Our stock counters carry an 8-inch tablet in one hand for most of a shift, and drop it often.
We need a rugged case with a turning hand strap on its back: 30,000 a year, at a middle price.

1. It fits our tablet: 120 x 198 x 9 mm, corner radius 9, 320 g, display 108 x 172. Seen from the back, upright, measured from the centre:
   - rear lens 13 across, 1 proud, 51.3 left and 88.7 up; front camera 93.5 up
   - USB-C socket at the bottom, on the centre line; 3.5 mm audio socket at the top, 23 right
   - speakers at both ends, 24 left
   - keys 9 x 2.4, 0.6 proud, on the left side, 20, 40 and 54 up
   - sockets, speakers and keys lie halfway through the thickness.
2. All of these work with the case on. The USB plug's body is 12.35 x 6.5 mm. Unused sockets are covered.
3. The held tablet turns between portrait and landscape, either way and without end, and stays where it is put. Leaving a position takes 0.15 to 0.4 N m.
4. The strap adjusts without tools to a bare palm up to 80 mm wide and 30 mm thick.
5. Our shoulder strap, which ends in loops of 2 mm cord, can hang the case by a long or a short side.
6. The hand strap and each cord point take a short pull of 150 N.
7. It protects the tablet in a 1.2 m fall onto concrete. Face down on a flat floor, the glass stays at least 2 mm clear.
8. At most 240 x 155 x 32 mm with the strap flat, and 260 g without the tablet.
9. The tablet goes in and out without tools and doesn't rattle. Nothing that turns rubs on it.
10. Indoor use; no sealing against water.
11. The maker moulds plastics and rubber and has a sewing bench. It has no two-shot moulding, and sews flat work only.

## Design

## What the hand and the floor ask for

- **Pull.** With the strap's two legs nearly upright, each end takes half of the 150 N: 75 N.
- **Prying.** One leg may go slack while the other still pulls 75 N, about 40 mm off the turning axis: 75 N x 0.04 m = 3 N m, which tries to tip the turning part out.
- **Fall.** Tablet and case weigh at most 0.58 kg: 0.58 x 9.81 x 1.2 = 6.8 J.
- **Strap length.** A palm of 80 x 30 is roughly half an ellipse, with an arch of 111 mm.

## Hard where it turns, soft at the corners

The turning joint needs a true bore and the corners need something that squashes. One material can't do both, and two-shot moulding is ruled out. So a hard shell holds the tablet, a hard frame snaps on from the front, and a soft skin stretches over both.

| Choice | Taken | Weighed against it | Why that loses |
|---|---|---|---|
| Body | shell, frame and skin | one thick rubber sleeve | rubber can't keep a 0.3 mm running clearance, and stretches under the strap's pull |
| Closing | snap clips | screws | the user needs a tool |
| Turning joint | wide disc in a ring | central pivot with a 20 mm flange | 3 N m puts about 150 N on the pivot's edge, against about 31 N across a 97 mm ledge |
| Holding position | spring arms moulded in one piece | four balls and four springs | eight more pieces for the same action |
| Strap setting | hooks behind a fold round a pin | hooks straight on the strap's end | at 150 N the hooks bear 75 N; at 7 N/cm² that needs about 38 mm of a 28 mm wide patch, and a thick hand leaves about 34 |

## Stacking a rotor into 32 mm

The shell's ring carries an inward ledge, 2 mm thick with a 94 mm bore. The disc lies outside it and the retainer inside, and four screws join them. Measured from the tablet's back, the retainer's flange fills 1.4 to 3.0, the ledge 3.15 to 5.15, and the disc ends at 8.5. The flat strap ends at 14.1. The skin's front lip is at -13.5, so the whole is 27.6 mm deep.

The disc's bosses butt on the retainer. They set 0.15 mm of play on each side of the ledge, so a tight screw can't clamp the shell. Radial play is 0.3 mm.

## Clicks without springs

Four lengths of the retainer's hub are cut free as arms, 2.2 thick and 3.75 high, each with a bump about 20 mm from its root. Twelve notches in the ledge give a stop every 30°.

- Stiffness (E = 2,700 MPa): 3 x 2,700 x 3.33 / 20.4³ = 3.2 N/mm.
- With 0.3 mm of preload, a 45° flank and friction of 0.2: 0.95 N x 1.5 x 4 arms x 0.047 m = 0.27 N m to start. It peaks where the arms are bent 0.45 mm and the contact has eased to 40°: 1.44 N x 1.25 x 4 x 0.047 m = 0.34 N m.
- Between notches an arm bends 0.8 mm: 3 x 2,700 x 2.2 x 0.8 / (2 x 20.4²) = 17 MPa, or 24 with the radial play taken up. Acetal slides well on polycarbonate. That it stands this repeatedly isn't shown: the notch at the arm's 0.5 mm root fillet, acetal's fatigue limit and creep under the preload must be worked in before release.

## A strap that lets out and locks

The strap is anchored by an eye on the left pin, crosses the disc, and folds back round the right pin. The fold halves the hooks' load to 38 N at the 150 N pull.

The flat span is 68 mm, so the palm needs 43 more. The eye is 30 mm longer than its pin needs; that slack lies under the disc and draws out first. Only 13 mm has to come through the fold, which keeps the hook patch on its loops. I estimate at least 34 of its 45 mm engaged, which holds about 65 N.

The pull goes through the slot's edge and the pins into the disc, then through the screws and the retainer's flange into the ledge. At an even pull each screw takes 38 N on 4 mm of thread.

## Getting the tablet in and keeping it there

Ten looped clips on the frame catch barbs on the shell with about 0.7 mm of overlap. Strain is 3 x 1.4 x 0.7 / (2 x 8.6²) = 2%. The skin stands 0.1 to 0.2 mm behind the clips, to keep them shut in a fall; how far it gives there is still to be worked out, against the 0.55 mm or so of give that frees them. The side clips are unevenly spaced, so the frame fits one way round only. Four foam pads, squeezed from 1.5 to 1.0 mm, press the tablet against the frame.

The skin's lip laps 5.7 mm over the frame and hooks on a ridge. Ribs under the shell's rails hold its long sides, and four headed studs button its back into the floor.

## Cord points and openings

Three corners carry anchors; the camera has the fourth. Two anchors share the right long side and two the bottom. Each bar spans 8.4 mm, is 4.4 wide, and is 3 thick in the middle. At 150 N, with free ends, it bears 150 x 8.4 / 4 / 6.2 = 51 MPa, against about 60 at yield.

Skin flaps plug the two sockets. Thin-webbed covers with plungers reach the keys.

## How each piece is made

| Piece | Material | Process | What it asks of the shape |
|---|---|---|---|
| Shell | PC | injection moulding, one slide for the key windows | even walls, draft, openings through which steel forms the catches |
| Frame | PC | injection moulding, two gates on one long edge | clip windows that run out through the bezel |
| Skin | silicone | compression moulding with side cores | undercuts small enough to strip off |
| Disc | PC | injection moulding, gated underneath | a pip for the gate, so that face and rim stay clean |
| Retainer | acetal | injection moulding | even wall, arms free of the plate |
| Loop strip, lower webbing, hook patch | fabric | die-cut | flat outlines |
| Strap face | leather | die-cut | flat outline |
| Pads | foam | die-cut on their liner | stock thickness |

Bought: four 2 x 5.5 thread-forming screws, two 3 x 45 stainless pins, and 10 mm ribbed binding tape.

## Putting it together

1. Sew the strap flat, bind its edges and tack its eye.
2. Thread it through the disc, push in the pins and lay them in their cradles.
3. Bring disc and shell together, put the retainer in from inside, and drive the screws.
4. Stick in the pads.
5. Lay in the tablet, snap on the frame, stretch on the skin and press its studs home.

## Check against the brief

| Need | Verdict |
|---|---|
| 1 Fit | met: 0.3 mm a side; 110 x 175 window |
| 2 Access | plug room met: 14 x 11 mm; camera views, sound, key feel and the flaps' grip to be tested |
| 3 Turning | endless, with stops every 30°: met; 0.34 N m at the peak worked out, to be tested; the arms' endurance still to be shown |
| 4 Palm | to be tested on hands |
| 5 Shoulder strap | met: 2.6 mm under each bar for the 2 mm cord, and 2.2 with the pads pressed flat |
| 6 Pull of 150 N | to be tested, on strap and anchors |
| 7 Fall | glass clearance met, 4.5 mm; a fall on the back is unsolved, as told below; other falls to be tested |
| 8 Size and mass | size met: 214 x 137 x 27.6 mm; mass estimated at 226 g, to be weighed |
| 9 Tablet | no tools needed, effort and rattle to be tested; the rotor clears it by 0.85 mm with play taken up and pads flat, but a hard press on the disc can close that: open until the rotor has more room or a stiffer disc |
| 10 Indoor use | met; nothing is sealed |
| 11 Maker | met: single-material moulds, flat sewing |
| Price | not costed |

Trade-offs I accept, save the second and third, which stay open:

- The thin retainer should take a short pull, but I expect it to creep under a lasting one from about 90 N.
- I estimate that 100 N on the middle of the disc would press the retainer onto the tablet. Need 9 rules that out, so the disc must be stiffened or the rotor raised; 4.4 mm of the allowed depth is unused.
- On its back, the case lands on strap, disc and ring, not on rubber. Stopping 6.8 J at 100 N would take 68 mm, so the retainer must be expected to strike the tablet. The back needs rubber that lands first, or a path for the blow that bypasses the disc.
- A thickly gloved hand of 95 x 33 leaves an estimated 12 to 24 mm of hook, too little at the short end for 150 N.

design.py (build123d, millimetres) builds the pieces and their assembly, and ends with product, the parts list, where each made piece names the folder of its shop programs. Its other words: bodies: what moves as one, the first standing still; joins: how the copies of a body hold; joints: a tree, each at 0 in the pose drawn; holds_by: the pair that keeps a setting, or hand, or load; followers: pushed along until they touch; order: each copy with the way it comes from, and how far; show: about six seconds of the product at work; stands: false if it is held, hung or bolted down; in_place: wound, tied or threaded where it sits; limbs: a latch, tab or flap that bends as part of its piece; yearly: how many are made in a year; spec: the ratings, loads, sizes and flows of such a product; turn: leaves its place by turning.

FILE: design.py
"""Rugged tablet case with a rotating hand strap.

Pieces are drawn as seen from the back: x to the right, y up, z out of the back, z = 0 on the tablet's back.
"""
from math import acos, atan2, copysign, cos, degrees, radians, sin, sqrt, tan

from build123d import *


# Tablet
TABLET_W, TABLET_H, TABLET_T, TABLET_R = 120, 198, 9, 9
CAMERA_AT, LENS_D, LENS_H = (-51.3, 88.7), 13, 1
JACK_X, USB_X = 23, 0
PORT_Z = -TABLET_T / 2  # sockets, speakers and keys lie halfway through the tablet
KEY_YS, KEY_L, KEY_W, KEY_PROUD = (20, 40, 54), 9, 2.4, 0.6  # power, volume down, volume up
SPEAKER_X, SPEAKER_L, SPEAKER_W = -24, 14, 3

# Skin
CASE_W, CASE_H, CASE_R, BUMPER_R = 137, 214, 15, 3.5
BACK_Z, BACK_R = 4.5, 2.5
FRONT_Z, FRONT_R, LIP_W = -13.5, 7, 4  # the lip wraps over the frame and takes a fall on the face
WAIST_Z = FRONT_Z + FRONT_R
SIDE_BAND = (58, 73.5, 78.5)  # sunk band: inner edge, half length there, half length at the rim
END_BAND = (94.5, 32, 36.5)
BAND_Z, BAND_SLOPE, BAND_SUNK, BAND_R = 3.9, 5, 1, 2.3
RIB_Z, RIB_R, GRIP_Z, GRIP_L = -4, 0.8, -0.8, 81
FLAPS = ((1, JACK_X, 20.5), (-1, USB_X, 19))  # end, middle, slit to slit
FLAP_ROOT, SLIT_W = 95, 1.6
CAMERA_D = 19.5
PLUG_H, PLUG_GRIP, FLAP_CATCH = 7.5, 0.2, 0.8
PLUG_LEAD, PLUG_SLOPE = 1.2, 20  # the plug's tapered nose finds the shell's notch
KEY_GROOVE, KEY_WEB, KEY_WEB_X = 1.5, 0.5, -64.5
KEY_SUNK, KEY_RISE = 1, 1.2  # the key covers lie below the bumpers, and stand up from the floor of a scoop
PLUNGER_L, PLUNGER_W, PLUNGER_GAP, PLUNGER_PLAY = 5, 1.8, 0.5, 0.6
STUD_X, STUD_Y, STUD_L, STUD_W, STUD_ANGLE = 45, 52, 16, 3, 45  # studs that button the skin into the shell
STUD_HEAD, STUD_TIP_Z, STUD_LEAD = 0.3, 0.2, 0.4  # a chamfered head that a thumb presses through
STUD_RECESS, STUD_HEAD_Z = 0.6, 1.2  # room in the floor for the head to spring out

# Shell
DRAFT, PLAY, WALL, GAP, ROOT_R = 1, 0.3, 1.8, 0.1, 0.5
FLOOR_Z, FLOOR_TOP, FLOOR_R = 0.4, 2.3, 2
WALL_END, LEAD = GAP - TABLET_T, 0.6  # the frame seats on the wall; chamfer of the lead-ins
SHELL_X, SHELL_Y, SHELL_R = (size + PLAY + WALL for size in (TABLET_W / 2, TABLET_H / 2, TABLET_R))
RAIL_X, RAIL_Z, RAIL_L = 65.5, 0.2, 152
RAIL_WEB = 1.5  # ties the rail to the wall
RAIL_RIB = 1.2  # a rib under the rail holds the skin's side in
RING_FOOT_R, RING_TOP_R, RING_BORE_R, DISC_Z = 54, 50.4, 49.5, 8.5
LEDGE_R, LEDGE_Z, LEDGE_TOP = 47, 3.15, 5.15
RING_CORE = ((50.9, LEDGE_Z), (51, 5.2), (51.5, 5.2), (52.4, 4.1), (52.5, FLOOR_Z))
NOTCHES, NOTCH_DEPTH = 12, 0.5  # in the ledge's bore
ANCHOR_X, ANCHOR_Y, ANCHOR_ANGLE = 49.5, 84.5, 50
ANCHOR_L, ANCHOR_W, ANCHOR_RIM, ANCHOR_Z = 20, 12.4, 2, 4.2
BAR_L, BAR_W, BAR_TOP = 11, 4.4, 5.6
BAR_Z, BAR_R = 2.6, 0.8  # leaves room for a 2 mm cord over the tablet, and is rounded for it
SHELL_CAMERA_D = 17.5
PORT_W, PORT_DEPTH = 14, 4  # clears a USB-C plug of 12.35 x 6.5 and a 3.5 mm jack plug
NOTCH_Z, KEY_ROOM = -2.5, 0.7  # foot of the speakers' notches; the wall steps out round the tablet's keys
PAD_W, PAD_H, PAD_R, PAD_X, PAD_Y = 10, 16, 2, 53, 35
PAD_T, PAD_SEAT = 1.5, 1  # the tablet squeezes the foam by a third

# Frame
FRAME_T, WINDOW_W, WINDOW_H, WINDOW_R = 2, 110, 175, 3  # clears a 16:10 display of 108 x 172
FRONT_CAMERA_Y, FRONT_CAMERA_D = 93.5, 5
RIDGE_IN, RIDGE_W, RIDGE_H = 0.8, 1.2, 0.8  # the skin's lip hooks over this ridge
CLIP_YS, CLIP_XS = (-60, -10, 68.5), (-44, 44)  # uneven, so that the frame goes on one way round only
CLIP_W, CLIP_T, CLIP_GAP, CLIP_END = 11, 1.4, 0.2, 1.3
BARB_W, BARB_H, BARB_Z, BARB_LAND, BARB_RAMP = 5, 1, -0.4, 0.5, 4
BARB_SLOPE = 30  # the skin keeps the clips shut; with it off, a nail lifts them or the frame peels off
BARB_TIP_Z = BARB_Z - (BARB_H - CLIP_GAP) * tan(radians(BARB_SLOPE))
FRAME_Z, FRAME_OVER = -TABLET_T - FRAME_T, CLIP_GAP + CLIP_T + GAP
GATE_Y, GATE_W, GATE_T, GATE_ROOM = 85.5, 3, 1.2, 0.8  # two gates on one long edge, and the room for their vestiges
GATES = [(-SHELL_X - FRAME_OVER, s * GATE_Y) for s in (1, -1)]

# Rotor
RUN, END_PLAY = 0.3, 0.15  # radial play, and axial play on each side of the ledge
DISC_R = RING_BORE_R - RUN
DISC_T, SKIRT_T, SKIRT_Z = 2.2, 1.4, LEDGE_TOP + END_PLAY
DISC_UNDER, EDGE_Z = DISC_Z - DISC_T, DISC_Z - DISC_T / 2
SLOT_X, SLOT_END_X, SLOT_MID_X, SLOT_L = 39.8, 43.2, 45.4, 40
STAY_T, STAY_L, STAY_Z, STAY_H, STAY_XS = 1.3, 72, 3.5, 1.8, (8, 20)  # ribs under the disc
PIP_X, PIP_D, PIP_HOLE_D = sum(STAY_XS) / 2, 2, 4  # the disc is gated on a pip between its cross ribs
RETAINER_R, RETAINER_Z, RETAINER_TOP = 50.5, 1.4, LEDGE_Z - END_PLAY
HUB_R, HUB_T, HUB_GAP = LEDGE_R - RUN, 2.2, 50  # the hub is open where the strap passes
ARM_ROOT_X, ARM_END_X, BAY_X, BAY_Y = 3, 25, 27, 35.5  # detent arms and the bays that free them
BUMP_ANGLE, BUMP_R, BUMP_TOP, BUMP_LEAD, PRELOAD = 60, 1.5, 6, 1, 0.3
SCREW_X, SCREW_Y, SCREW_Z = 31, 28, RETAINER_Z + GAP  # close to the slots and the ledge, where the strap pulls
SCREW_D, SCREW_L, HEAD_D = 2, 5.5, 3.8
BOSS_D, BOSS_ROOT_R, PILOT_D, PILOT_END = 5, 0.8, 1.7, 7.5
PIN_D, PIN_L, CRADLE_L, PIN_WINDOW, PIN_WINDOW_R = 3, 45, 4.5, 8, 1.5

STRAP_W, LAYER, TAPE_T, TAPE_W = 38, 0.8, 0.4, 4.5
CORE_W, STRAP_T, PASSAGE_W = STRAP_W - 2 * TAPE_T, 2 * (LAYER + TAPE_T), STRAP_W + 2 * PLAY
TIP_X, TIP_RAKE, TIP_R, TIP_CORNER_R, FOLD_END_X = -42.5, 6.5, 30, 10, 42.8
CORD_PITCH, CORD_GAP, CORD_DEPTH = 1.2, 1, 0.1  # the binding's woven ribs
HOOK_L, HOOK_W, HOOK_R, HOOK_T, HOOK_X = 45, 28, 8, 1.5, -12.5  # grips the loop strip's outer side and sets the length
EYE_PIN_X, FOLD_PIN_Z = -26, 5.7  # one pin holds the strap's eye, and the strap folds back round the other
SLACK, EYE_SLANT, TACK_L = 30, 45, 8  # the long eye lies under the disc, and draws out by its slack for the hand

# The strap's middle plane: the span on the disc, the tongue on top of it, and the fold between them, which halves the pull on the hooks
SPAN_Z = DISC_Z + GAP + STRAP_T / 2
TONGUE_Z, FOLD_Z = SPAN_Z + 2 * LAYER + HOOK_T, FOLD_PIN_Z - (PIN_D + STRAP_T) / 2
FOLD_R, WRAP_R = (TONGUE_Z - FOLD_Z) / 2, SPAN_Z - EDGE_Z
FOLD_X = FOLD_END_X - STRAP_T / 2 - FOLD_R
RISE = degrees(acos(1 - (SPAN_Z - FOLD_Z) / (FOLD_R + WRAP_R)))
EDGE_XS = (DISC_T / 2 - SLOT_X, FOLD_X - (FOLD_R + WRAP_R) * sin(radians(RISE)))  # the disc's round edges under the span
SPAN_FOLDS = [(WRAP_R, RISE, EDGE_XS[1] - EDGE_XS[0]), (WRAP_R, 90, 0)]  # radius, turn, straight run
UPPER_FOLDS, LOWER_FOLDS = [(FOLD_R, -90, 0)], [(FOLD_R, -90 - RISE, 0), *SPAN_FOLDS]
PINS = ((EYE_PIN_X, DISC_UNDER - LAYER - PIN_D / 2), (FOLD_X, FOLD_PIN_Z))

SIDES = (1, -1)
ANCHORS = [Location((sx * ANCHOR_X, sy * ANCHOR_Y), sx * sy * ANCHOR_ANGLE) for sx, sy in ((1, 1), (1, -1), (-1, -1))]
STUDS = [Location((sx * STUD_X, sy * STUD_Y), -sx * sy * STUD_ANGLE) for sx in SIDES for sy in SIDES]
SCREWS = [(sx * SCREW_X, sy * SCREW_Y) for sx in SIDES for sy in SIDES]
PADS = [(sx * PAD_X, sy * PAD_Y) for sx in SIDES for sy in SIDES]
ARMS = [(sx, sy) for sx in SIDES for sy in SIDES]
KEYS = [(y, PORT_Z) for y in KEY_YS]
KEYS_Y, KEYS_L = (KEY_YS[0] + KEY_YS[-1]) / 2, KEY_YS[-1] - KEY_YS[0] + KEY_L + 3 * KEY_GROOVE
CLIPS = [Location((s * SHELL_X, y), 90 - 90 * s) for s in SIDES for y in CLIP_YS]  # on the wall, x pointing outward
CLIPS += [Location((x, s * SHELL_Y), 90 * s) for s in SIDES for x in CLIP_XS]
UP = (Align.CENTER, Align.CENTER, Align.MIN)


def prism(outline, z0, z1, taper=0):
    """An outline at z0, drawn out to z1; it narrows on the way by the taper."""
    with BuildPart() as part:
        with BuildSketch(Plane.XY.offset(z0)):
            add(outline)
        extrude(amount=z1 - z0)
        if taper:
            draft(part.faces().filter_by(Axis.Z, reverse=True), Plane((0, 0, z0), z_dir=(0, 0, z1 - z0)), taper)
    return part.part


def slab(z0, z1, grow=0, taper=0):
    """The shell's outline, grown all round, from z0 to z1."""
    with BuildSketch() as outline:
        RectangleRounded(2 * (SHELL_X + grow), 2 * (SHELL_Y + grow), SHELL_R + grow)
    return prism(outline.sketch, z0, z1, taper)


def blocks(places, width, height, z0, z1, taper):
    """A drafted block at each place, of this size at z0."""
    with BuildSketch() as outline:
        Rectangle(width, height)
    with BuildPart() as part:
        with Locations(*places):
            add(prism(outline.sketch, z0, z1, taper))
    return part.part


def band(plane, inner, rim, length):
    """The sunk, sloping bands of two opposite edges, as a bar across the case."""
    edge = rim - BAND_SUNK
    edge_z = BAND_Z - (edge - inner + BACK_R) * tan(radians(BAND_SLOPE))
    half = [(inner - BACK_R, BAND_Z), (edge, edge_z), (edge, WAIST_Z)]
    with BuildPart() as part:
        with BuildSketch(plane) as section:
            Polygon(*[(-x, z) for x, z in half], *half[::-1], align=None)
            fillet(section.vertices().group_by(Axis.Y)[1], BAND_R)
        extrude(amount=length / 2, both=True)
    return part.part


def bumpers():
    """The skin's back and its four thick corners."""
    with BuildPart() as part:
        with BuildSketch(Plane.XY.offset(WAIST_Z)) as plan:
            RectangleRounded(CASE_W, CASE_H, CASE_R)
            smooth = plan.vertices()
            for (inner, short, long), rim, turn in ((SIDE_BAND, CASE_W / 2, 0), (END_BAND, CASE_H / 2, 90)):
                with PolarLocations(0, 2, turn):
                    Polygon((inner, short), (inner, -short), (rim, -long), (rim, long), align=None, mode=Mode.SUBTRACT)
            fillet([v for v in plan.vertices() if min(v.distance_to(w) for w in smooth) > 1], BUMPER_R)
        extrude(amount=BACK_Z - WAIST_Z)
        fillet(part.edges().group_by(Axis.Z)[-1], BACK_R)
    return part.part


def front_rib():
    """The rib round the skin's front, widened into a grip on each long side and a finger lip on each flap."""
    height = GRIP_Z - WAIST_Z
    with BuildPart() as part:
        with BuildSketch(Plane.YZ):
            with Locations((0, WAIST_Z)):
                Trapezoid(GRIP_L + 2 * height, height, 45, align=(Align.CENTER, Align.MIN))
        extrude(amount=CASE_W / 2, both=True)
        fillet(part.edges().filter_by(Plane.YZ).filter_by_position(Axis.Z, WAIST_Z + GAP, 0), RIB_R)
        with BuildPart() as rib:
            with BuildSketch(Plane.XY.offset(FRONT_Z)):
                RectangleRounded(CASE_W, CASE_H, CASE_R)
            extrude(amount=RIB_Z - FRONT_Z)
            fillet(rib.edges().group_by(Axis.Z)[0], FRONT_R)
            fillet(rib.edges().group_by(Axis.Z)[-1], RIB_R)
        for end, x, width in FLAPS:
            with BuildPart() as lip:
                with Locations((x, end * (CASE_H / 2 - BAND_SUNK), WAIST_Z)):
                    Box(width, 2 * BAND_SUNK, height, align=UP)
                fillet(lip.edges().filter_by(Axis.X).group_by(Axis.Z)[-1], RIB_R)
    return part.part


def tray():
    """The outside of the shell's floor and walls."""
    with BuildPart() as part:
        add(slab(RAIL_Z, FLOOR_TOP))
        fillet(part.edges().group_by(Axis.Z)[-1], FLOOR_R)
        add(slab(RAIL_Z, WALL_END, taper=DRAFT / 2))
        chamfer(part.edges().group_by(Axis.Z)[0], LEAD)
        add(blocks([(WALL / 2 - SHELL_X - KEY_ROOM, KEYS_Y)], WALL, KEYS_L + 2 * WALL, RAIL_Z, WALL_END, DRAFT / 2))
    return part.part


def rail_room():
    """The skin's cutaway along the back edge of each long side, which the shell's glossy rail fills."""
    root, web_top = SHELL_X - WALL / 2, RAIL_Z + RAIL_WEB
    with BuildPart() as part:
        with BuildSketch(Plane.XZ):
            Polygon((root, RAIL_Z), (CASE_W, RAIL_Z), (CASE_W, BACK_Z), (RAIL_X, BACK_Z), (RAIL_X, web_top), (root, web_top), align=None)
            with Locations((RAIL_X, RAIL_Z)):
                Trapezoid(RAIL_RIB, RAIL_RIB, 90 - 3 * DRAFT, rotation=180, align=(Align.CENTER, Align.MIN))
            mirror(about=Plane.YZ)
        extrude(amount=RAIL_L / 2, both=True)
    return part.part


def port_notches():
    return blocks([(x, end * SHELL_Y) for end, x, _ in FLAPS], PORT_W, 2 * PORT_DEPTH, FLOOR_TOP, FRONT_Z, -DRAFT / 2)


def ridge():
    """The ridge round the frame's face."""
    return slab(FRAME_Z, FRAME_Z - RIDGE_H, -RIDGE_IN, DRAFT) - slab(FRAME_Z, FRAME_Z - RIDGE_H, -RIDGE_IN - RIDGE_W, -DRAFT)


def barb_reliefs():
    """Room behind each barb for the clip's tip to spring out, for a nail, and for the steel that forms the catch."""
    width = BARB_H + CLIP_T + PLAY
    return blocks([clip * Pos(width / 2 - GAP, 0) for clip in CLIPS], width, CLIP_W + 2 * PLAY, BARB_TIP_Z, BACK_Z, -DRAFT)


def clip_windows():
    """The window in each clip; it runs on through the bezel's edge, for the steel that forms it."""
    return blocks([clip * Pos(CLIP_T - PLAY, 0) for clip in CLIPS], 2 * CLIP_T, BARB_W + 2 * PLAY, BARB_Z, FRONT_Z, -DRAFT)


def studs(head, z0, z1):
    """The skin's studs, or their slots in the shell's floor; the head runs from z0 to z1."""
    with BuildPart() as part:
        for grow, top in ((0, FLOOR_TOP), (2 * head, z1)):
            with BuildSketch(Plane.XY.offset(z0)):
                with Locations(*STUDS):
                    SlotOverall(STUD_L + grow, STUD_W + grow)
            extrude(amount=top - z0)
    return part.part


def key_slots(length, width, x0, x1):
    """A slot-shaped bar at each key, from x0 to x1."""
    with BuildPart() as part:
        with BuildSketch(Plane.YZ.offset(x0)):
            with Locations(*KEYS):
                SlotOverall(length, width)
        extrude(amount=x1 - x0)
    return part.part


def key_windows():
    """The holes in the shell's wall that the plungers pass through."""
    return key_slots(PLUNGER_L + 4 * PLUNGER_PLAY, PLUNGER_W + 2 * PLUNGER_PLAY, -CASE_W / 2, -TABLET_W / 2)


def make_skin():
    with BuildPart() as skin:
        add(bumpers())
        add(band(Plane.XZ, SIDE_BAND[0], CASE_W / 2, 2 * (SIDE_BAND[2] + BACK_R)))
        add(band(Plane.YZ, END_BAND[0], CASE_H / 2, 2 * (END_BAND[2] + BACK_R)))
        add(front_rib())

        # Room for shell, frame and clips; the frame's edge lies between a shoulder and the lip
        add(slab(FRAME_Z, FRONT_Z, -LIP_W), mode=Mode.SUBTRACT)
        fillet(skin.edges(Select.LAST).group_by(Axis.Z)[0], RIB_R)
        add([tray(), rail_room(), slab(WALL_END, FRAME_Z, FRAME_OVER + GAP), ridge()], mode=Mode.SUBTRACT)
        add(blocks(CLIPS, 2 * FRAME_OVER, CLIP_W + 2 * PLAY, CLIP_END + PLAY, WALL_END, 0), mode=Mode.SUBTRACT)

        # A pocket over each of the frame's gates
        add(blocks(GATES, 2 * GATE_ROOM, 2 * GATE_W, WALL_END, -TABLET_T - GATE_T - PLAY, 0), mode=Mode.SUBTRACT)

        # Openings for ring, anchors and camera
        with BuildSketch(Plane.XY.offset(BACK_Z)):
            Circle(RING_FOOT_R)
            with Locations(*ANCHORS):
                SlotOverall(ANCHOR_L + PLAY, ANCHOR_W + PLAY)
            with Locations(CAMERA_AT):
                Circle(CAMERA_D / 2)
        extrude(amount=FLOOR_Z - BACK_Z, mode=Mode.SUBTRACT)
        fillet(skin.edges(Select.LAST).group_by(Axis.Z)[-1].sort_by_distance(CAMERA_AT)[0], RIB_R)
        add(studs(STUD_HEAD, STUD_TIP_Z, STUD_HEAD_Z - PLAY))
        chamfer(skin.edges(Select.LAST).group_by(Axis.Z)[0], STUD_LEAD)

        # Port flaps, each with a plug that wedges in the shell's notch, and a stub of the lip that catches on the frame
        for end, x, width in FLAPS:
            with BuildSketch():
                with Locations(*[(x + s * width / 2, end * CASE_H / 2) for s in SIDES]):
                    SlotOverall(CASE_H - 2 * FLAP_ROOT, SLIT_W, rotation=90)
            extrude(amount=-FRONT_Z, both=True, mode=Mode.SUBTRACT)
            catch = end * (SHELL_Y + FRAME_OVER - FLAP_CATCH - LIP_W)
            add(blocks([(x, catch)], width, 2 * LIP_W, FRAME_Z, FRONT_Z, 0), mode=Mode.SUBTRACT)
            with BuildSketch(Plane.XY.offset(WALL_END)):
                with Locations(Location((x, end * (SHELL_Y - WALL + PLUG_LEAD)), 90 + 90 * end)):
                    Rectangle(PORT_W + 2 * PLUG_GRIP, WALL, align=(Align.CENTER, Align.MAX))
                    Trapezoid(PORT_W + 2 * PLUG_GRIP, PLUG_LEAD, 90 - PLUG_SLOPE, align=(Align.CENTER, Align.MIN))
            extrude(amount=PLUG_H)

        # Sound holes
        with BuildSketch(Plane.XZ):
            with Locations((SPEAKER_X, PORT_Z)):
                SlotOverall(SPEAKER_L, SPEAKER_W)
        extrude(amount=CASE_H / 2, both=True, mode=Mode.SUBTRACT)

        # Key covers on thin webs in a scoop, each with a plunger that stands just off the tablet's key
        with BuildSketch(Plane.YZ.offset(-CASE_W / 2)):
            with Locations((KEYS_Y, PORT_Z + KEY_W / 2 + KEY_GROOVE)):
                RectangleRounded(KEYS_L + 2 * KEY_GROOVE, -FRONT_Z, KEY_GROOVE, align=(Align.CENTER, Align.MAX))
        extrude(amount=KEY_SUNK + KEY_RISE, mode=Mode.SUBTRACT)
        for x0, x1 in ((-CASE_W / 2, KEY_WEB_X - KEY_WEB), (KEY_WEB_X, -SHELL_X)):
            add(key_slots(KEY_L + 2 * KEY_GROOVE, KEY_W + 2 * KEY_GROOVE, x0, x1), mode=Mode.SUBTRACT)
        add(key_slots(KEY_L, KEY_W, KEY_SUNK - CASE_W / 2, KEY_WEB_X))
        add(key_slots(PLUNGER_L, PLUNGER_W, KEY_WEB_X, -TABLET_W / 2 - KEY_PROUD - PLUNGER_GAP))
    return skin.part


def anchor():
    """An oval collar with an arched bar for the cord of a shoulder strap."""
    with BuildPart() as part:
        with BuildSketch(Plane.XY.offset(FLOOR_TOP)):
            SlotOverall(ANCHOR_L, ANCHOR_W)
            offset(amount=-ANCHOR_RIM, mode=Mode.SUBTRACT)
        extrude(amount=ANCHOR_Z - FLOOR_TOP)
        fillet(part.edges().group_by(Axis.Z)[-1], ANCHOR_RIM / 4)
        with BuildSketch(Plane.YZ):
            with BuildLine():
                feet = Polyline((-BAR_L / 2, ANCHOR_Z), (-BAR_L / 2, BAR_Z), (BAR_L / 2, BAR_Z), (BAR_L / 2, ANCHOR_Z))
                ThreePointArc(feet @ 1, (0, BAR_TOP), feet @ 0)
            make_face()
        bar = extrude(amount=BAR_W / 2, both=True, mode=Mode.PRIVATE)
        add(bar.fillet(BAR_R, bar.edges().group_by(Axis.Z)[0].filter_by(Axis.Y)))
    return part.part

def make_shell():
    with BuildPart() as shell:
        add(tray())
        add(rail_room() & band(Plane.XZ, SIDE_BAND[0], CASE_W / 2, CASE_H))
        add(slab(FLOOR_Z, FRONT_Z, -WALL, -DRAFT / 2), mode=Mode.SUBTRACT)
        fillet(shell.edges(Select.LAST).group_by(Axis.Z)[-1], ROOT_R)

        # Openings in the floor, and the anchors
        with BuildSketch(Plane.XY.offset(FLOOR_Z)):
            Circle(RING_FOOT_R)
            with Locations(*ANCHORS):
                SlotOverall(ANCHOR_L - 2 * ANCHOR_RIM, ANCHOR_W - 2 * ANCHOR_RIM)
            with Locations(CAMERA_AT):
                Circle(SHELL_CAMERA_D / 2)
        extrude(amount=FLOOR_TOP - FLOOR_Z, mode=Mode.SUBTRACT)
        add(studs(STUD_RECESS, FLOOR_Z, STUD_HEAD_Z), mode=Mode.SUBTRACT)
        with Locations(*ANCHORS):
            add(anchor())

        # Seats for the pads
        with BuildSketch(Plane.XY.offset(FLOOR_Z)):
            with Locations(*PADS):
                RectangleRounded(PAD_W + 2 * PLAY, PAD_H + 2 * PLAY, PAD_R + PLAY)
        extrude(amount=PAD_SEAT - FLOOR_Z, mode=Mode.SUBTRACT)

        # Bevelled ring, cored from inside, with the ledge that the rotor runs on
        with BuildSketch(Plane.XZ) as ring:
            mouth = RING_BORE_R + (DISC_Z - LEDGE_TOP) * tan(radians(DRAFT))
            Polygon((LEDGE_R, LEDGE_Z), *RING_CORE, (RING_FOOT_R, FLOOR_Z), (RING_FOOT_R, BACK_Z), (RING_TOP_R, DISC_Z),
                    (mouth, DISC_Z), (RING_BORE_R, LEDGE_TOP), (LEDGE_R, LEDGE_TOP), align=None)
            fillet([ring.vertices().sort_by_distance(corner)[0] for corner in ((RING_TOP_R, DISC_Z), RING_CORE[2], RING_CORE[3])], ROOT_R)
            chamfer(ring.vertices().sort_by_distance((LEDGE_R, LEDGE_Z))[0], LEAD)
        revolve(axis=Axis.Z)

        # Detent notches
        with BuildSketch(Plane.XY.offset(LEDGE_Z)):
            with PolarLocations(LEDGE_R + NOTCH_DEPTH - BUMP_R, NOTCHES, BUMP_ANGLE):
                RegularPolygon(BUMP_R, 8, major_radius=False, rotation=22.5)
        extrude(amount=LEDGE_TOP - LEDGE_Z, mode=Mode.SUBTRACT)

        # Ramped barbs for the frame's clips
        with BuildPart(mode=Mode.PRIVATE) as barb:
            with BuildSketch(Plane.XZ):
                Polygon((CLIP_GAP, BARB_Z), (-PLAY, BARB_Z), (-PLAY, BARB_Z - BARB_RAMP), (BARB_H, BARB_TIP_Z - BARB_LAND),
                        (BARB_H, BARB_TIP_Z), align=None)
            extrude(amount=BARB_W / 2, both=True)
        add(barb_reliefs(), mode=Mode.SUBTRACT)
        with Locations(*CLIPS):
            add(barb.part)

        # Notches for sockets and speakers; a channel and windows for the keys
        add(port_notches(), mode=Mode.SUBTRACT)
        add(blocks([(SPEAKER_X, s * SHELL_Y) for s in SIDES], SPEAKER_L, 4 * WALL, NOTCH_Z, FRONT_Z, -DRAFT), mode=Mode.SUBTRACT)
        add(blocks([(WALL - SHELL_X, KEYS_Y)], 2 * KEY_ROOM, KEYS_L, NOTCH_Z, FRONT_Z, -DRAFT / 2), mode=Mode.SUBTRACT)
        add(key_windows(), mode=Mode.SUBTRACT)
    return shell.part


def make_frame():
    # The front bezel with its looped clips
    with BuildPart() as frame:
        add(slab(-TABLET_T, FRAME_Z, FRAME_OVER))
        with BuildSketch(Plane.XY.offset(-TABLET_T)):
            RectangleRounded(WINDOW_W, WINDOW_H, WINDOW_R)
            with Locations((0, FRONT_CAMERA_Y)):
                Circle(FRONT_CAMERA_D / 2)
        extrude(amount=-FRAME_T, mode=Mode.SUBTRACT)
        chamfer(frame.edges(Select.LAST).group_by(Axis.Z)[0], FRAME_T / 2)
        add(ridge())
        add(blocks([clip * Pos(CLIP_GAP + CLIP_T / 2, 0) for clip in CLIPS], CLIP_T, CLIP_W, -TABLET_T, CLIP_END, DRAFT / 2))
        for z, blend, size in ((-TABLET_T, fillet, ROOT_R), (CLIP_END, chamfer, LEAD)):  # inside each clip's root and tip
            blend([frame.edges().sort_by_distance((clip * Pos(CLIP_GAP, 0, z)).position)[0] for clip in CLIPS], size)
        add(clip_windows(), mode=Mode.SUBTRACT)
    return frame.part


def make_disc():
    with BuildPart() as disc:
        with BuildSketch(Plane.XY.offset(SKIRT_Z)):
            Circle(DISC_R)
        extrude(amount=DISC_Z - SKIRT_Z, taper=DRAFT)
        fillet(disc.edges().sort_by(Axis.Z)[-1], PLAY)
        with BuildSketch(Plane.XY.offset(SKIRT_Z)):
            Circle(DISC_R - SKIRT_T)
        extrude(amount=DISC_UNDER - SKIRT_Z, taper=DRAFT, mode=Mode.SUBTRACT)
        fillet(disc.edges(Select.LAST).sort_by(Axis.Z)[-1], ROOT_R / 2)

        # Strap slots
        with BuildSketch(Plane.XY.offset(DISC_UNDER)):
            with BuildLine():
                sides = Polyline((SLOT_END_X, SLOT_L / 2), (SLOT_X, SLOT_L / 2), (SLOT_X, -SLOT_L / 2), (SLOT_END_X, -SLOT_L / 2))
                ThreePointArc(sides @ 1, (SLOT_MID_X, 0), sides @ 0)
            make_face()
            mirror(about=Plane.YZ)
        extrude(amount=DISC_T, mode=Mode.SUBTRACT)

        # Under the strap each slot runs in to a full round; the right one is wide enough for the fold
        for x in EDGE_XS:
            end = copysign(SLOT_X, x)
            add(blocks([((x + end) / 2, 0)], abs(end - x), PASSAGE_W, DISC_UNDER, DISC_Z, 0), mode=Mode.SUBTRACT)
            with Locations((x, 0, EDGE_Z)):
                Cylinder(DISC_T / 2, PASSAGE_W, rotation=(90, 0, 0))

        # Screw bosses and pin cradles; they butt on the retainer and so fix the end play
        seat_w, seat_l = PIN_D + 2 * GAP, PIN_L + 2 * PLAY
        stay_y, cradle_y = (seat_l + STAY_T) / 2, (seat_l - CRADLE_L) / 2 + STAY_T
        with BuildSketch(Plane.XY.offset(DISC_UNDER)):
            with Locations(*SCREWS):
                Circle(BOSS_D / 2)
        extrude(amount=RETAINER_TOP - DISC_UNDER, taper=DRAFT / 2)
        fillet(disc.edges(Select.LAST).group_by(Axis.Z)[-1], BOSS_ROOT_R)
        chamfer(disc.edges().group_by(Axis.Z)[0], LEAD)
        add(blocks([(x, s * cradle_y) for x, _ in PINS for s in SIDES], seat_w + 2 * STAY_T, CRADLE_L, DISC_UNDER, RETAINER_TOP, DRAFT / 2))

        # Deep ribs along the cradles, clear of the retainer; low ones across, and from the bosses to the skirt
        add(blocks([(0, s * stay_y) for s in SIDES], STAY_L, STAY_T, DISC_UNDER, STAY_Z, DRAFT / 2))
        add(blocks([(x, 0) for x in STAY_XS], STAY_T, 2 * stay_y, DISC_UNDER, DISC_UNDER - STAY_H, DRAFT / 2))
        with BuildSketch(Plane.XY.offset(DISC_UNDER)):
            with GridLocations(0, 2 * SCREW_Y, 1, 2):
                Rectangle(2 * sqrt((DISC_R - SKIRT_T * 2 / 3) ** 2 - SCREW_Y ** 2), STAY_T)
            Rectangle(2 * SCREW_X, 2 * DISC_R, mode=Mode.SUBTRACT)
        extrude(amount=SKIRT_Z + GAP - DISC_UNDER)

        # The gate's pip, clear of the strap and of all that the rotor runs on
        with BuildSketch(Plane.XY.offset(DISC_UNDER)):
            with Locations((PIP_X, 0)):
                Circle(PIP_D / 2)
        extrude(amount=RETAINER_TOP - DISC_UNDER, taper=DRAFT)

        # Pin seats and pilot holes
        with BuildSketch(Plane.XZ):
            with Locations(*[(x, max(z + seat_w / 2, DISC_UNDER) - seat_w) for x, z in PINS]):
                SlotOverall(2 * seat_w, seat_w, rotation=90)
        extrude(amount=seat_l / 2, both=True, mode=Mode.SUBTRACT)
        with Locations(*[(x, y, RETAINER_TOP) for x, y in SCREWS]):
            Cylinder(PILOT_D / 2, PILOT_END - RETAINER_TOP, align=UP, mode=Mode.SUBTRACT)
    return disc.part


def make_retainer():
    # Screwed to the disc from inside; its hub runs in the shell's ledge
    with BuildPart() as retainer:
        with BuildSketch(Plane.XY.offset(RETAINER_Z)) as plate:
            Circle(RETAINER_R)
            with Locations(*[(x, 0) for x, _ in PINS]):
                RectangleRounded(PIN_WINDOW, PASSAGE_W, PIN_WINDOW_R, mode=Mode.SUBTRACT)
            with Locations((PIP_X, 0)):  # takes the vestige of the disc's gate
                Circle(PIP_HOLE_D / 2, mode=Mode.SUBTRACT)
            with Locations(*[(sx * (ARM_ROOT_X + BAY_X) / 2, sy * RETAINER_R) for sx, sy in ARMS]):
                RectangleRounded(BAY_X - ARM_ROOT_X, 2 * (RETAINER_R - BAY_Y), HUB_T, mode=Mode.SUBTRACT)
            with GridLocations(0, 2 * RETAINER_R, 1, 2):  # the spoke between two bays ends in their arms, and takes none of the strap's pull
                Rectangle(BAY_X, 2 * (RETAINER_R - HUB_R) + HUB_T, mode=Mode.SUBTRACT)
            fillet([v for v in plate.vertices() if abs(v.Y) > BAY_Y + HUB_T + GAP and abs(v.X) > ARM_END_X], HUB_T / 2)
        extrude(amount=RETAINER_TOP - RETAINER_Z)
        with BuildSketch(Plane.XY.offset(RETAINER_Z)) as hub:
            Circle(HUB_R)
            Circle(HUB_R - HUB_T, mode=Mode.SUBTRACT)
            Rectangle(2 * RETAINER_R, HUB_GAP, mode=Mode.SUBTRACT)
            with GridLocations(ARM_END_X + BAY_X, 0, 2, 1):  # parts the four detent arms from the rest of the hub
                Rectangle(BAY_X - ARM_END_X, 2 * RETAINER_R, mode=Mode.SUBTRACT)
            fillet(hub.vertices(), ROOT_R)
            with Locations(*[Location((x, y), degrees(atan2(y, x))) for x, y in SCREWS]):  # forks that key the hub to the disc's bosses
                with GridLocations(0, BOSS_D + PLAY + STAY_T, 1, 2):
                    Rectangle(BOSS_D * 3 / 4, STAY_T, align=(Align.MIN, Align.CENTER))
        extrude(amount=LEDGE_TOP - RETAINER_Z)
        roots = [(sx * ARM_ROOT_X, sy * (HUB_R - HUB_T), RETAINER_Z) for sx, sy in ARMS]
        fillet([retainer.edges().filter_by(Axis.Z).sort_by_distance(root)[0] for root in roots], ROOT_R)

        # A bump on each arm, drawn into its notch by the preload; its cone bends the arm in as the retainer enters
        with BuildPart(mode=Mode.PRIVATE) as bump:
            Cylinder(BUMP_R, BUMP_TOP - RETAINER_Z, align=UP)
            chamfer(bump.edges().sort_by(Axis.Z)[-1], BUMP_LEAD)
        at = Vector(LEDGE_R + NOTCH_DEPTH + PRELOAD - BUMP_R, 0).rotate(Axis.Z, BUMP_ANGLE)
        with Locations(*[(sx * at.X, sy * at.Y, RETAINER_Z) for sx, sy in ARMS]):
            add(bump.part)

        # A groove for the eye's pin, and posts that keep the fold's pin in its seats
        with Locations((EYE_PIN_X, 0, PINS[0][1])):
            Cylinder(PIN_D / 2 + GAP, PIN_L + 2 * PLAY, rotation=(90, 0, 0), mode=Mode.SUBTRACT)
        posts = [(FOLD_X, s * (PIN_L + PASSAGE_W) / 4) for s in SIDES]
        add(blocks(posts, HUB_T, HUB_T, RETAINER_TOP, FOLD_PIN_Z - PIN_D / 2 - GAP, DRAFT))
        with Locations(*[Location((x, y, RETAINER_Z), (180, 0, 0)) for x, y in SCREWS]):
            CounterSinkHole(SCREW_D / 2 + GAP, HEAD_D / 2 + GAP, counter_sink_angle=90)
    return retainer.part


def beside(folds, side):
    """The folds of the layer outside the strap's middle plane (1), or of the loop strip inside it (-1)."""
    return [(radius - side * copysign(LAYER / 2, angle), angle, run) for radius, angle, run in folds]


def loop_folds():
    """The loop strip runs the strap's whole length, on under the disc, and back under the eye's pin to be tacked to itself."""
    slot_r, hairpin_r, pin_r = (DISC_T + LAYER) / 2, 1.5 * LAYER, (PIN_D + LAYER) / 2
    slot_x, slant = EDGE_XS[0] - WRAP_R - LAYER / 2 + slot_r, radians(EYE_SLANT)
    down, up = ((height - 2 * pin_r * (1 - cos(slant))) / sin(slant) for height in (2 * (pin_r - hairpin_r), PIN_D - GAP))
    eye = [(slot_r, 90, EYE_PIN_X + SLACK - slot_x), (hairpin_r, -180, SLACK - 2 * pin_r * sin(slant) - down * cos(slant)),
           (pin_r, EYE_SLANT, down), (pin_r, -2 * EYE_SLANT, up), (pin_r, EYE_SLANT, TACK_L)]
    return beside([(FOLD_R, -180 - RISE, 0), *SPAN_FOLDS], -1) + eye


def tongue_tip():
    """The rounded end of the tongue: corners as (x, y, radius)."""
    return [(TIP_X + TIP_RAKE, CORE_W / 2, TIP_CORNER_R), (TIP_X, 0, TIP_R), (TIP_X + TIP_RAKE, -CORE_W / 2, TIP_CORNER_R)]


def tongue_plan():
    """The tongue's outline from its tip to the start of the fold."""
    with BuildSketch() as plan:
        Polygon((FOLD_X, -CORE_W / 2), (FOLD_X, CORE_W / 2), *[c[:2] for c in tongue_tip()], align=None)
        for x, y, radius in tongue_tip():
            fillet(plan.vertices().sort_by_distance((x, y))[0], radius)
    return plan.sketch


def strap_path(at, way, folds):
    """From a point and a heading, through the folds."""
    with BuildLine(Plane.XZ) as path:
        for radius, angle, run in folds:
            leg = JernArc(at, way, radius, angle)
            if run:
                leg = Line(leg @ 1, leg @ 1 + (leg % 1) * run)
            at, way = leg @ 1, leg % 1
    return path.wire()


def layer(under, folds):
    """One layer of the tongue, from its tip on through the folds."""
    with BuildPart() as part:
        with BuildSketch(Plane.XY.offset(under)):
            add(tongue_plan())
        extrude(amount=LAYER)
        sweep(part.faces().sort_by(Axis.X)[-1], strap_path((FOLD_X, under + LAYER / 2), (1, 0), folds))
    return part.part


def make_loop_strip():
    return layer(TONGUE_Z - LAYER, loop_folds())


def make_strap_face():
    return layer(TONGUE_Z, beside(UPPER_FOLDS, 1))


def make_lower_webbing():
    # Lines the span toward the hand; it is sewn on the loop strip, and butts on the face inside the slot
    x, z = FOLD_X + FOLD_R + LAYER / 2, FOLD_Z + FOLD_R
    with BuildPart() as webbing:
        with BuildSketch(Plane((x, 0, z))):
            Rectangle(LAYER, CORE_W)
        sweep(path=strap_path((x, z), (0, -1), beside(LOWER_FOLDS, 1)))
    return webbing.part


def tape_section():
    """Binding tape, folded over the strap's edge."""
    with BuildSketch() as section:
        with Locations((STRAP_W / 2, 0)):
            Rectangle(TAPE_W, STRAP_T, align=(Align.MAX, Align.CENTER))
        fillet(section.vertices().group_by(Axis.X)[-1], LAYER)
        Rectangle(CORE_W, 2 * LAYER, mode=Mode.SUBTRACT)
    return section.sketch


def tape_grooves(path, ys):
    """The grooves between the tape's ribs, on its outward side along a path."""
    with BuildPart() as groove:
        with BuildSketch(Plane.XZ):
            with Locations((0, STRAP_T / 2)):
                Polygon((0, -CORD_DEPTH), (CORD_GAP / 2, 0), (0, CORD_DEPTH), (-CORD_GAP / 2, 0), align=None)
        extrude(amount=TAPE_W, both=True)
    steps = [(path @ t, path % t) for t in cords(path.length) if (path @ t).Z > DISC_Z]
    return [Plane(at + (0, y, 0), way, Vector(0, 0, 1) - way * way.Z) * groove.part for at, way in steps for y in ys]


def make_upper_binding():
    rim = Pos(Z=TONGUE_Z) * Wire(tongue_plan().edges().sort_by(Axis.X)[:-1])
    bend = strap_path((FOLD_X, TONGUE_Z), (1, 0), UPPER_FOLDS)
    with BuildPart() as tape:
        with BuildSketch(Plane((FOLD_X, 0, TONGUE_Z), (0, 1, 0), (1, 0, 0))):
            add(tape_section())
        sweep(path=rim)
        sweep(tape.faces().group_by(Axis.X)[-1], bend)
        add(tape_grooves(rim, [0]) + tape_grooves(bend, [s * CORE_W / 2 for s in SIDES]), mode=Mode.SUBTRACT)
    return tape.part


def make_lower_binding():
    # It runs along one edge of the span, across the webbing's end in the left slot, and back
    x, z = FOLD_X + FOLD_R, FOLD_Z + FOLD_R
    path = strap_path((x, z), (0, -1), LOWER_FOLDS)
    with BuildPart() as tape:
        with BuildSketch(Plane((x, 0, z), (0, 1, 0))):
            add(tape_section())
        sweep(path=path)
        add(tape_grooves(path, [CORE_W / 2]), mode=Mode.SUBTRACT)
        mirror(about=Plane.XZ)
        with BuildSketch(Plane.YZ.offset(EDGE_XS[0])):
            with Locations((0, SPAN_Z - LAYER - TAPE_T / 2)):
                Rectangle(CORE_W - TAPE_W, TAPE_T)
        revolve(axis=Axis((EDGE_XS[0], 0, EDGE_Z), (0, -1, 0)), revolution_arc=90)
    return tape.part


def cords(length):
    """Where the grooves fall on a length of tape, from 0 to 1."""
    count = int(length / CORD_PITCH)
    return [(k + 0.5) / count for k in range(count)]


def patch(width, height, radius, thickness):
    with BuildPart() as part:
        with BuildSketch():
            RectangleRounded(width, height, radius)
        extrude(amount=thickness)
    return part.part


def make_hook_patch():
    return patch(HOOK_L, HOOK_W, HOOK_R, HOOK_T)


def make_pad():
    return patch(PAD_W, PAD_H, PAD_R, PAD_T)


def make_strap_pin():
    with BuildPart() as pin:
        Cylinder(PIN_D / 2, PIN_L, align=UP)
        chamfer(pin.edges().filter_by(GeomType.CIRCLE), PIN_D / 10)
    return pin.part


def make_screw():
    with BuildPart() as screw:
        with BuildSketch(Plane.XZ):
            Polygon((0, 0), (0, -SCREW_L), (SCREW_D / 2, -SCREW_L), (SCREW_D / 2, (SCREW_D - HEAD_D) / 2), (HEAD_D / 2, 0), align=None)
        revolve(axis=Axis.Z)
        with BuildSketch():
            with PolarLocations(0, 2, angular_range=180):
                Rectangle(HEAD_D / 2, HEAD_D / 8)
        extrude(amount=-HEAD_D / 5, mode=Mode.SUBTRACT)
    return screw.part


def make_tablet():
    with BuildPart() as tablet:
        with BuildSketch():
            RectangleRounded(TABLET_W, TABLET_H, TABLET_R)
        extrude(amount=-TABLET_T)
        add(key_slots(KEY_L, KEY_W, -TABLET_W / 2 - KEY_PROUD, -TABLET_W / 2))
        with BuildSketch(Plane.XZ.offset(TABLET_H / 2)):
            with Locations((USB_X, PORT_Z)):
                SlotOverall(8.3, 2.6)  # USB-C socket
        extrude(amount=-7, mode=Mode.SUBTRACT)
        with Locations(Location((JACK_X, TABLET_H / 2, PORT_Z), (-90, 0, 0))):
            Hole(3.5 / 2, 14)  # 3.5 mm jack socket
    return tablet.part


def make_tablet_lens():
    with BuildPart() as lens:
        Cylinder(LENS_D / 2, LENS_H, align=UP)
        chamfer(lens.edges().sort_by(Axis.Z)[-1], LENS_H / 2)
    return lens.part


UPRIGHT = Location((0, 0, CASE_H / 2), (90, 0, 0))
FOLD_BACK = 150


def limb(name, copy, corners, root, axis, swing):
    """A part of a piece that bends about its root."""
    hinge = Axis(root, axis).located(UPRIGHT)
    return {"name": name, "of": copy, "box": [[pick(v) for v in zip(*corners)] for pick in (min, max)],
            "at": hinge.position, "axis": hinge.direction, "range": [0, swing]}


def detent(name, sx, sy):
    root_x = sx * (ARM_ROOT_X + ROOT_R + GAP)
    corners = (root_x, sy * (BAY_Y + ROOT_R), 0), (sx * (ARM_END_X + GAP), sy * RETAINER_R, DISC_UNDER)
    return limb(name, "Retainer-1", corners, (root_x, sy * (HUB_R - HUB_T / 2), RETAINER_TOP), (0, 0, -sx * sy), 3.5)

def flap(name, end, x, width):
    root_y = end * (FLAP_ROOT + SLIT_W)
    corners = (x - width / 2, root_y, FRONT_Z - 1), (x + width / 2, end * (CASE_H / 2 + 1), BACK_Z + 1)
    return limb(name, "Skin-1", corners, (x, root_y, BAND_Z), (end, 0, 0), FOLD_BACK)


def tongue(name, copies):
    corners = (-DISC_R, -STRAP_W, SPAN_Z + STRAP_T / 2), (DISC_R, STRAP_W, 2 * DISC_Z)
    return {**limb(name, copies[0], corners, (FOLD_END_X, 0, SPAN_Z + STRAP_T / 2), (0, 1, 0), FOLD_BACK), "with": copies[1:]}


if __name__ == "__main__":
    screw, pin, pad = make_screw(), make_strap_pin(), make_pad()
    assembly = Compound(children=[
        UPRIGHT * make_shell(),  # Shell-1
        UPRIGHT * make_skin(),  # Skin-1
        UPRIGHT * make_frame(),  # Frame-1
        *[UPRIGHT * Pos(x, y, PAD_SEAT - PAD_T) * pad for x, y in PADS],  # Pad
        UPRIGHT * make_disc(),  # Disc-1
        UPRIGHT * make_retainer(),  # Retainer-1
        *[UPRIGHT * Location((x, y, SCREW_Z), (180, 0, 0)) * screw for x, y in SCREWS],  # Screw
        *[UPRIGHT * Location((x, PIN_L / 2, z), (90, 0, 0)) * pin for x, z in PINS],  # Strap pin
        UPRIGHT * make_loop_strip(),  # Loop strip-1
        UPRIGHT * make_strap_face(),  # Strap face-1
        UPRIGHT * make_upper_binding(),  # Upper binding-1
        UPRIGHT * make_lower_webbing(),  # Lower webbing-1
        UPRIGHT * make_lower_binding(),  # Lower binding-1
        UPRIGHT * Pos(HOOK_X, 0, SPAN_Z + LAYER) * make_hook_patch(),  # Hook patch-1
        UPRIGHT * make_tablet(),  # Tablet-1
        UPRIGHT * Pos(*CAMERA_AT) * make_tablet_lens(),  # Tablet lens-1
    ])

BACK, FRONT = [0, -1, 0], [0, 1, 0]
SCREW_COPIES = [f"Screw-{k + 1}" for k in range(len(SCREWS))]
PAD_COPIES = [f"Pad-{k + 1}" for k in range(len(PADS))]
PIN_COPIES = ["Strap pin-1", "Strap pin-2"]
TONGUE_COPIES = ["Loop strip-1", "Strap face-1", "Upper binding-1", "Hook patch-1"]
STRAP_COPIES = [*TONGUE_COPIES, "Lower webbing-1", "Lower binding-1"]
DETENTS = [detent(f"detent {k + 1}", *arm) for k, arm in enumerate(ARMS)]
TAPE = {"bought": "ribbed polyester binding tape 10 mm, from the roll", "material": "fabric", "finish": "#3e3e40 fabric", "grams": 1}
TABLET = {"bought": "8-inch tablet 198 x 120 x 9", "prop": True}

product = {
    "name": "Rugged tablet case with rotating hand strap",
    "yearly": 30000,
    "pieces": {
        "Shell": {"folder": "shell", "material": "PC", "finish": "#28282a plastic"},
        "Skin": {"folder": "skin", "material": "silicone", "finish": "#303032 rubber"},
        "Frame": {"folder": "frame", "material": "PC", "finish": "#28282a plastic"},
        "Pad": {"folder": "pad", "material": "foam", "finish": "black foam"},
        "Disc": {"folder": "disc", "material": "PC", "finish": "#303032 plastic"},
        "Retainer": {"folder": "retainer", "material": "acetal (POM)", "finish": "#1e1e20 plastic"},
        "Lower webbing": {"folder": "lower_webbing", "material": "fabric", "finish": "black fabric"},
        "Strap face": {"folder": "strap_face", "material": "leather", "finish": "#323234 leather"},
        "Loop strip": {"folder": "loop_strip", "material": "fabric", "finish": "black fabric"},
        "Hook patch": {"folder": "hook_patch", "material": "fabric", "finish": "black fabric"},
        "Upper binding": TAPE,
        "Lower binding": TAPE,
        "Strap pin": {"bought": f"ISO2338 {PIN_D}x{PIN_L}", "finish": "stainless steel"},
        "Screw": {"bought": f"countersunk cross-recess thread-forming screw for plastics {SCREW_D} x {SCREW_L}",
                  "material": "steel", "finish": "zinc steel", "grams": 0.2,
                  "threads": [{"male": True, "d": SCREW_D, "pitch": -1, "from": [0, 0, -1], "to": [0, 0, -SCREW_L]}]},
        "Tablet": {**TABLET, "finish": "#66676a paint", "grams": 319},
        "Tablet lens": {**TABLET, "finish": "#2a2a2c plastic", "grams": 1},
    },
    "bodies": {"case": ["Shell-1"], "rotor": ["Disc-1", "Retainer-1", *PIN_COPIES, *SCREW_COPIES, *STRAP_COPIES]},
    "joins": [
        ["Frame-1", "Shell-1", "snap"],
        *[[copy, "Shell-1", "glue"] for copy in PAD_COPIES],  # by their own adhesive backing
        # The loop strip is also bar-tacked to itself to close its eye, and the hook patch grips its span; neither is listed
        *[[copy, "Loop strip-1", "sew"] for copy in STRAP_COPIES[1:]],
    ],
    "joints": [{"name": "turn", "type": "hinge", "on": "case", "moves": "rotor", "at": [0, -LEDGE_Z, CASE_H / 2], "axis": BACK,
                "holds_by": ["detent 1", "Shell-1"]}],  # all four arms hold together, and one is named
    # The key covers press straight in on their webs and the frame's clips spring outward; neither is listed
    "limbs": [*DETENTS, flap("headphone flap", *FLAPS[0]), flap("charging flap", *FLAPS[1]), tongue("upper tongue", TONGUE_COPIES)],
    "followers": [{"joint": arm["name"], "between": [arm["name"], "Shell-1"], "toward": -1} for arm in DETENTS],
    "order": [
        {"put": ["Shell-1"]},
        {"group": "hand disc", "steps": [
            {"put": ["Disc-1"]},
            {"group": "strap", "steps": [  # sewn flat, and folded as it is threaded
                {"put": ["Loop strip-1"]},
                {"put": ["Strap face-1", "Hook patch-1"], "from": [0, 0, 1], "travel": 50},
                {"put": ["Lower webbing-1"], "from": [0, 0, 1], "travel": 50},
                {"put": ["Lower binding-1"], "in_place": "wound"},  # each is folded over the edge as it is sewn
                {"put": ["Upper binding-1"], "in_place": "wound"}]},
            {"put": ["@strap"], "in_place": "threaded"},
            # The eye and the fold are lifted to take the pins, then laid down with them
            {"put": PIN_COPIES, "path": [[0, 5, 0], [0, 0, 60]]}]},
        {"put": ["@hand disc"], "from": BACK, "travel": 30},
        {"put": ["Retainer-1"], "from": FRONT, "travel": 30},
        {"put": SCREW_COPIES, "from": FRONT, "travel": 20},
        {"put": PAD_COPIES, "from": FRONT, "travel": 20},
        {"put": ["Tablet-1", "Tablet lens-1"], "from": FRONT, "travel": 30},
        {"put": ["Frame-1"], "from": FRONT, "travel": 30},
        {"put": ["Skin-1"], "from": BACK, "travel": 40},  # stretched on, one corner after another
    ],
    "show": [
        {"move": {"upper tongue": 110}, "seconds": 1},
        {"move": {"upper tongue": 0}, "seconds": 0.9},
        {"move": {"turn": 90}, "seconds": 0.9},
        {"move": {"turn": 360}, "seconds": 1.7},
        {"move": {"headphone flap": 120, "charging flap": 120}, "seconds": 0.8},
        {"move": {"headphone flap": 0, "charging flap": 0}, "seconds": 0.7},
    ],
    "stands": False,  # it is held in the hand
    "spec": {
        "size": [CASE_W, None, CASE_H],
        # The strap and each anchor hold 150 N; the strap lifts the disc, draws the eye's pin toward its slot and lifts the fold's pin
        "loads": [{"on": "Disc-1", "newtons": 150, "way": BACK},
                  *[{"on": pin, "newtons": 75, "way": way} for pin, way in zip(PIN_COPIES, ([-1, 0, 0], BACK))],
                  {"on": "Shell-1", "newtons": 150, "way": BACK, "at": [ANCHOR_X, -BAR_Z, CASE_H / 2 + ANCHOR_Y]}],
    },
}
